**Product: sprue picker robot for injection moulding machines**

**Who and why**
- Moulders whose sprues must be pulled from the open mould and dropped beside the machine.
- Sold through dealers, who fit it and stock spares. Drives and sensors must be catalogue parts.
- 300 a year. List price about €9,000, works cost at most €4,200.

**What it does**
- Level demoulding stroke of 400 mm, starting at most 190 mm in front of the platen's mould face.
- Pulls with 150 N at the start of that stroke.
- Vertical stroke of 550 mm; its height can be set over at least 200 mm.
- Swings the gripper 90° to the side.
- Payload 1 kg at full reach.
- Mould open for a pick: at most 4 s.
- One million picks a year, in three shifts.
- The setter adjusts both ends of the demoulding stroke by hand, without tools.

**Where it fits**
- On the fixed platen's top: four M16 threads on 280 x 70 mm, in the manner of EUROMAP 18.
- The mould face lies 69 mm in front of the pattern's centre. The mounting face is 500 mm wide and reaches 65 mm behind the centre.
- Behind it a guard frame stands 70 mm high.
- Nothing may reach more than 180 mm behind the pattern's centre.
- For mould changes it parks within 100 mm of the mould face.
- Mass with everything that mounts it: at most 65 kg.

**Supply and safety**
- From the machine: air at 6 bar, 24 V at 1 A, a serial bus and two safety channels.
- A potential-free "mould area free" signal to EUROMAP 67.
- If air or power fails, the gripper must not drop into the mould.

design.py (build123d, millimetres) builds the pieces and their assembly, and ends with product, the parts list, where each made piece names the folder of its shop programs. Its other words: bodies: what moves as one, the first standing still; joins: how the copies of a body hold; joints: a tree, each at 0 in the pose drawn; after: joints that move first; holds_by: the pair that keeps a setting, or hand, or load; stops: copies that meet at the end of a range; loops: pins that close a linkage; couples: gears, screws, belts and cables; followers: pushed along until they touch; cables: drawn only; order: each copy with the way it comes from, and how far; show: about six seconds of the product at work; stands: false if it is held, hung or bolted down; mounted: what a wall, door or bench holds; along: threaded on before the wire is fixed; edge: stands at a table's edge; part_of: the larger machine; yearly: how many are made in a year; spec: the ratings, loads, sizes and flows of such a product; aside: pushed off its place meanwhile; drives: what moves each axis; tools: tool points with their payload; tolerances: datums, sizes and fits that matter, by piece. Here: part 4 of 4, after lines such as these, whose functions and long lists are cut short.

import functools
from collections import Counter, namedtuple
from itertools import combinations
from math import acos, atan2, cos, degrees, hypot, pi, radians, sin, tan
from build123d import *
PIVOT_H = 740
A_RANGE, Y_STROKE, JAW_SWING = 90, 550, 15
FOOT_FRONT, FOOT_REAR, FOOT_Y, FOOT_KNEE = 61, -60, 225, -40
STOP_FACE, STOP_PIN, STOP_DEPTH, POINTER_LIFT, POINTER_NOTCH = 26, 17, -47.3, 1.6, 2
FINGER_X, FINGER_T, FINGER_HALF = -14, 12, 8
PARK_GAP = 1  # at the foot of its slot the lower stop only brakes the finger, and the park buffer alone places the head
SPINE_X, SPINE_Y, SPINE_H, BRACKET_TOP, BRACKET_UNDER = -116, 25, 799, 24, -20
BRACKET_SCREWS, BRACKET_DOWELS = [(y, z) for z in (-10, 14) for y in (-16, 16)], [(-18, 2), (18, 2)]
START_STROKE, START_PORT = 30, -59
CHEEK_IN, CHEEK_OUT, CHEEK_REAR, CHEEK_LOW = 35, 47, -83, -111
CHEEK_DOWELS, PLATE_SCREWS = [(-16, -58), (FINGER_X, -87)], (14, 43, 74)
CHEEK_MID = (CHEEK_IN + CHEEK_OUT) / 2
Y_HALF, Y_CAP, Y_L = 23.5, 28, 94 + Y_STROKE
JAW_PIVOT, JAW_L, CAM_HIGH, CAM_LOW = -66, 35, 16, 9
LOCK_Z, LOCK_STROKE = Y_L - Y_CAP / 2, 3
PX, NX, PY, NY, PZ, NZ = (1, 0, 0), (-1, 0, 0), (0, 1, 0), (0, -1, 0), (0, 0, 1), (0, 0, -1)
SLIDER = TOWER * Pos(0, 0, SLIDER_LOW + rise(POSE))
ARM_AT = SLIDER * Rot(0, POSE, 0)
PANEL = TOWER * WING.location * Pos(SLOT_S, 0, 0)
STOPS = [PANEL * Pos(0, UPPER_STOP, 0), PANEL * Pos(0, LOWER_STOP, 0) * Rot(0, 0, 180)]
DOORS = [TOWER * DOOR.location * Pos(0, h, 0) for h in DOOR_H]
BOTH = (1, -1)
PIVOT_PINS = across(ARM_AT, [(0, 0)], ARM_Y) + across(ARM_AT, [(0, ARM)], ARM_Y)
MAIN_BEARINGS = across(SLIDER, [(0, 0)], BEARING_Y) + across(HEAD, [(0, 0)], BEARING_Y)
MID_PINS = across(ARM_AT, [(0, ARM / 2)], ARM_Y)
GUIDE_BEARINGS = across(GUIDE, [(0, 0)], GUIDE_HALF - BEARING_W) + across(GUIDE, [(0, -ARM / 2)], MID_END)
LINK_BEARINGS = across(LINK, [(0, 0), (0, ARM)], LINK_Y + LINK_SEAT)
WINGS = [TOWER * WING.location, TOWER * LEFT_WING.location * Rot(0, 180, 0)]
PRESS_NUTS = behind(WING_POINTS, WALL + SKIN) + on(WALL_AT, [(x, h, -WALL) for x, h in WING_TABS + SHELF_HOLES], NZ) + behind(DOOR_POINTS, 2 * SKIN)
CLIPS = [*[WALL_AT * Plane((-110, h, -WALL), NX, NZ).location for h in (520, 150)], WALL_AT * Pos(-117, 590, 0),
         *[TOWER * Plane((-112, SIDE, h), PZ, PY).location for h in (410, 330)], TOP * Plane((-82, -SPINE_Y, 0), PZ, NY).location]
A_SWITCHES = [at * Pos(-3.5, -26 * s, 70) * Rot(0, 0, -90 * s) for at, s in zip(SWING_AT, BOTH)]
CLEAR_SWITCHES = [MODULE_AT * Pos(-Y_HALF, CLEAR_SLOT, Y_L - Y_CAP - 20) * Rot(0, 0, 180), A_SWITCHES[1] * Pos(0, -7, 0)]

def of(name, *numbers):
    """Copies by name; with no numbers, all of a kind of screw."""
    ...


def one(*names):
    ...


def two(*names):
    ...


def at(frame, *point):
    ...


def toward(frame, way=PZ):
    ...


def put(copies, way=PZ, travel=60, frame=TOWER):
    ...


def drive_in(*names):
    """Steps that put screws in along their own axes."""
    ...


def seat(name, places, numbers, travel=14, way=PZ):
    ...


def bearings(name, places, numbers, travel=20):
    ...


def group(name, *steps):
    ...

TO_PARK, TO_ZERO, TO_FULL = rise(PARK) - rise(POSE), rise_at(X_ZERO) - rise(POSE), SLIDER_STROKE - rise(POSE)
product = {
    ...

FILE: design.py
    "tolerances": {
        "Slider block": {"general": "ISO 2768-mK", "features": [{"at": [x, s * (CHEEK_IN - 4), z], "position": 0.02} for s in BOTH for x, z in CHEEK_DOWELS]},
        **{name: {"general": "ISO 2768-mK", "features": [{"at": [x, s * CHEEK_MID, z], "position": 0.02} for x, z in CHEEK_DOWELS]} for name, s in (("Right cheek", 1), ("Left cheek", -1))},
        **{name: {"general": "ISO 2768-mK", "features": [{"at": [SPINE_X + x, y, h + z], "position": 0.02} for y, z in BRACKET_DOWELS]} for name, x, h in (("Spine", -8, PIVOT_H), ("Top bracket", 5, 0))},
    },
    "order": [
        put("Adapter-1"), put(two("Foot dowel"), PZ, 16),
        group("tower", put("Base plate-1"), group("front", put("Tower front-1"), put(of("Small press nut", *range(1, 9)), NX, 6),
                                                  put(of("Press nut", *range(5, 11)) + of("Small press nut", *range(9, 21)), PY, 6), put("Stop rail-1", NZ, 12, PANEL)), put("@front"), put("Tower back-1", NX, 220),
              put(of("Wall rib", 1, 2, 3, 4) + of("Cover standoff", 1, 2, 3, 4, 5, 6), NX, 10), put(of("Board standoff", 1, 2, 3, 4), PY, 16), *seat("Cable clip", CLIPS, range(1, 6))),
        put("@tower"), put(of("Foot washer", 1, 2, 3, 4), PZ, 10), *drive_in("Foot bolt"),
        group("mechanism",
              put("Spine-1"), put(of("Spine dowel", 1, 2, 3), NX, 26), put(["Guide rail-1", *two("Rail carriage")], PX), put(of("Rail screw", 1, 2, 3, 6, 7, 8, 9), PX, 22),
              {**put(of("Rail screw", 4, 5), PX, 22), "aside": {carriage: [0, 0, 120] for carriage in two("Rail carriage")}},
              put("Slider plate-1", PX), *drive_in("Carriage screw"),
              group("X drive", put("Top bracket-1"), put(one("Park absorber", "Park plunger"), NX, 50), put("Park nut-1", NX, 45), put(one("Start cylinder", "Start rod"), NX, 35),
                    put("Start elbow-1", NY, 10), put("Cable clip-6", NY, 10),
                    group("X cylinder", put(["X cylinder-1", "X cylinder carrier-1"]), put("X fitting-1", PZ, 10)), put("@X cylinder", NZ, 40), put("Cylinder foot-1", NZ, 30)),
              put("@X drive", PX), *drive_in("Bracket screw", "Cylinder foot screw"), put("X elbow-1", NY, 15),
              put("Slider block-1", PX), put(of("Carrier screw", 1, 2, 3, 4), PX, 35), put(one("Cheek dowel", "Finger dowel"), PY, 15), put(of("Cheek dowel", 2, 3), NY, 15),
              group("right cheek", put("Right cheek-1"), *bearings("Main bearing", MAIN_BEARINGS, [1])), put("@right cheek", PY),
              group("left cheek", put("Left cheek-1"), *bearings("Main bearing", MAIN_BEARINGS, [2])), put("@left cheek", NY), *drive_in("Cheek screw", "Plate screw"),
              group("guide link", put("Guide link-1"), *bearings("Guide bearing", GUIDE_BEARINGS, [1, 2, 3]), put("Mid spacer-1", NY, 85), *bearings("Guide bearing", GUIDE_BEARINGS, [4])),
              put("@guide link", PX), put("Top pin-1", NY, 55), put("Top cap-1", PY, 10), *drive_in("Top screw"),
              group("arm", put("Arm-1"), put("Right strip-1", PY), put("Left strip-1", NY), *drive_in("Strip screw")), put("@arm", PX, 120, ARM_AT),
              *seat("Mid pin", MID_PINS, [1, 2], 32), *drive_in("Mid screw"), *seat("Pivot pin", PIVOT_PINS, [1, 2], 30), *drive_in("Top set screw"),
              group("head", put("Head block-1"), put(two("Rack sleeve"), PZ, 115), *bearings("Main bearing", MAIN_BEARINGS, [3, 4], 30), put(two("Ear"), PZ, 45), put("Ear dowel-1", PY, 18), put("Ear dowel-2", NY, 18), *drive_in("Ear screw"),
                    *[step for k in (1, 2) for step in (group(f"swing drive {k}", put([f"Swing cylinder-{k}", f"Swing piston-{k}"]), put(f"Rack-{k}", NZ, 20),
                                                              put(of("A elbow", 2 * k - 1, 2 * k), NX, 10), put(f"A switch-{k}", PZ, 40), put(f"Switch screw-{k}", PX, 6, A_SWITCHES[k - 1]),
                                                              *[put("Clear switch-2", PZ, 40), put("Switch screw-7", PX, 6, CLEAR_SWITCHES[1])] * (k == 2)), put(f"@swing drive {k}", PZ, 130))],
                    *drive_in("Swing cylinder screw"), group("head bracket", put("Head bracket-1"), put("Small grommet-1", PY, 8)), put("@head bracket", PZ, 90), *drive_in("Head bracket screw"), put("Small gland-3", PY, 15), put("Small lock nut-3", NY, 12),
                    put("Head plate-1", NZ), *drive_in("Head plate screw", "Swing grease plug"), *[put([f"Swing absorber-{k}", f"Swing plunger-{k}"], NZ, 40) for k in (1, 2)], put(two("Shock nut"), NZ, 60),
                    group("pinion", put("Pinion-1"), put("Hub dowel-1", PX, 15)), put("@pinion", PX), put(one("Roller ring outer", "Roller ring inner"), PX), *drive_in("Ring screw"),
                    put("Y clamp-1", PX), *drive_in("Hub screw")),
              {"put": ["@head"], "path": [toward(ARM_AT, (0, 0, 4)), toward(ARM_AT, (70, 0, 170))]}, *seat("Pivot pin", PIVOT_PINS, [3, 4], 30), *drive_in("Pivot screw"),
              put(of("Link spacer", 1, 2), PY), put(of("Link spacer", 3, 4), NY),
              *[step for k, way in ((1, PY), (2, NY)) for step in (group(f"link {k}", put(f"Parallel link-{k}"), *bearings("Link bearing", LINK_BEARINGS, [2 * k - 1, 2 * k])),
                                                                   put(f"@link {k}", way), put(of("Shoulder screw", 2 * k - 1, 2 * k), way, 30))]),
        put("@mechanism", PZ, 830), *drive_in("Spine screw"), put("Stop finger-1", PY, 150), *drive_in("Finger screw", "Long finger screw"),
        put("X scale-1", PZ, 20, PANEL),
        *[step for k, out in ((1, PZ), (2, NZ)) for step in (
            group(f"stop {k}", put(f"Stop block-{k}"), put(of("Stop pin", 2 * k - 1, 2 * k), PZ, 20, PANEL), put(f"Stop lining-{k}", PZ, 20, PANEL),
                  put([f"Shock absorber-{k}", f"Shock plunger-{k}"], out, 90), put(f"Stop nut-{k}", out, 50), put(f"X switch-{k}", out, 70), put(f"Switch nut-{k}", out, 30)),
            {"put": [f"@stop {k}"], "path": [toward(PANEL, (0, 0, -13)), toward(PANEL, (130, 0, -13))]},
            group(f"pointer {k}", put(f"Stop pointer-{k}"), put(f"Stop lining-{k + 2}", NZ, 10, PANEL)), put(f"@pointer {k}", PZ, 20, PANEL), put(f"Clamp lever-{k}", PZ, 35, PANEL))],
        put(two("Sliding rail"), PX, 20), *drive_in("Sliding rail screw"),
        group("Y module", put(one("Y cylinder", "Y rod", "Y lock")), put("Y rule-1", PY), put(two("Flow control"), PY), put([*two("Y switch"), "Clear switch-1"], PZ, Y_L),
              put(of("Switch screw", 3, 4), PX, 6), put("Switch screw-6", NX, 6),
              group("guide", put("Guide block-1"), put("Guide bush-1", PZ, 25), put("Guide bush-2", NZ, 25), *drive_in("Grease plug")), put("@guide", NZ), *drive_in("Guide block screw"),
              put("Rod nut-1", NZ, 25), group("yoke", put("Yoke-1"), put("Gripper holder-1", NZ), *drive_in("Holder screw")), put("@yoke", NZ, 25),
              put("Guide tube-1", PZ, 160), *drive_in("Tube set screw"), put("Conduit elbow-1", PZ, 15),
              group("gripper", put([*one("Gripper", "Gripper piston"), *two("Jaw")]), put("Sprue switch-1", NZ, 35), put("Switch screw-5", PX, 6)), put("@gripper", PY), put("Holder cap-1", PY), *drive_in("Gripper screw"),
              put("Hose bracket-1", PZ, 80), *drive_in("Hose bracket screw"), put("Large gland-2", NY, 15), put("Large lock nut-2", PY, 12), put("Small gland-2", PY, 15), put("Small lock nut-2", NY, 12),
              put("Sensor splitter-1", PX, 50), *drive_in("Splitter screw")),
        put("@Y module", PX, 120), put("Clamp plate-1", PX), *drive_in("Clamp screw"), put("Clamp cover-1", PX, 80), *drive_in("Clamp cover screw"),
        put(two("Gland bracket"), NY), *drive_in("Shelf screw"), put(one("Large gland", "Small gland"), PZ, 15), put(one("Large lock nut", "Small lock nut"), NZ, 12),
        put(one("Machine socket", "Air inlet"), NZ, 20), put(["Large lock nut-3", "Small lock nut-4"], PZ, 18),
        group("terminal", put("Valve terminal-1"), put("Pressure switch-1", NZ, 12)), put("@terminal", NY), put([*one("Filter regulator", "Set-up regulator"), *two("Dump valve")], NY), *drive_in("Valve screw"),
        put("Grommet-1", NY, 8), put("IO board-1", NY), *drive_in("Board screw"), put("Left wing-1", NY, 110), *drive_in("Wing screw"),
        group("right cover", put("Right cover-1"), *seat("Press nut", PRESS_NUTS, (1, 2), 6)), put("@right cover", PX, 200, WINGS[0]),
        group("left cover", put("Left cover-1"), *seat("Press nut", PRESS_NUTS, (3, 4, 11, 12, 13, 14), 6)), put("@left cover", NX, 200, WINGS[1]),
        *drive_in("Cover screw"), put("Rear cover-1", NX), *drive_in("Rear cover screw"), put(two("Service door"), PZ, 20, DOORS[0]), *drive_in("Door screw"),
    ],
    # The setter brings the lower stop from park to the scale's 0. Then one cycle, each axis from stop to stop:
    # down into the open mould, in on to the sprue, pull it, up, swing over the chute, let go, and back.
    "show": [
        {"move": {"lower stop": TO_ZERO - TO_PARK + PARK_GAP}, "seconds": 0.3},
        {"move": {"X": TO_FULL, "start": START_STROKE, "grip": CAM_HIGH - CAM_LOW, "drop lock": LOCK_STROKE}, "seconds": 0.7}, {"move": {"Y": Y_STROKE}, "seconds": 0.6},
        {"move": {"X": TO_ZERO, "start": 0}, "seconds": 1.1}, {"move": {"grip": 0}, "seconds": 0.2}, {"move": {"X": TO_FULL, "start": START_STROKE}, "seconds": 1.1}, {"move": {"Y": 0}, "seconds": 0.6},
        {"move": {"A": A_RANGE}, "seconds": 0.9}, {"move": {"Y": Y_STROKE}, "seconds": 0.6}, {"move": {"grip": CAM_HIGH - CAM_LOW}, "seconds": 0.2},
        {"move": {"Y": 0}, "seconds": 0.6}, {"move": {"A": 0, "drop lock": 0}, "seconds": 0.9},
    ],
    "stands": False, "mounted": ["Adapter-1"], "edge": [1, 0, FOOT_FRONT + 5], "part_of": "injection moulding machine",
    "spec": {"grams": 53000,
             "volts": 24, "watts": 15,
             "loads": [{"on": "Stop finger-1", "newtons": 1550, "way": [0, 0, s], "at": at(STOPS[1], 0, 0, STOP_DEPTH)[:2] + at(SLIDER, 0, 0, -s * FINGER_HALF)[2:]} for s in BOTH]},
}
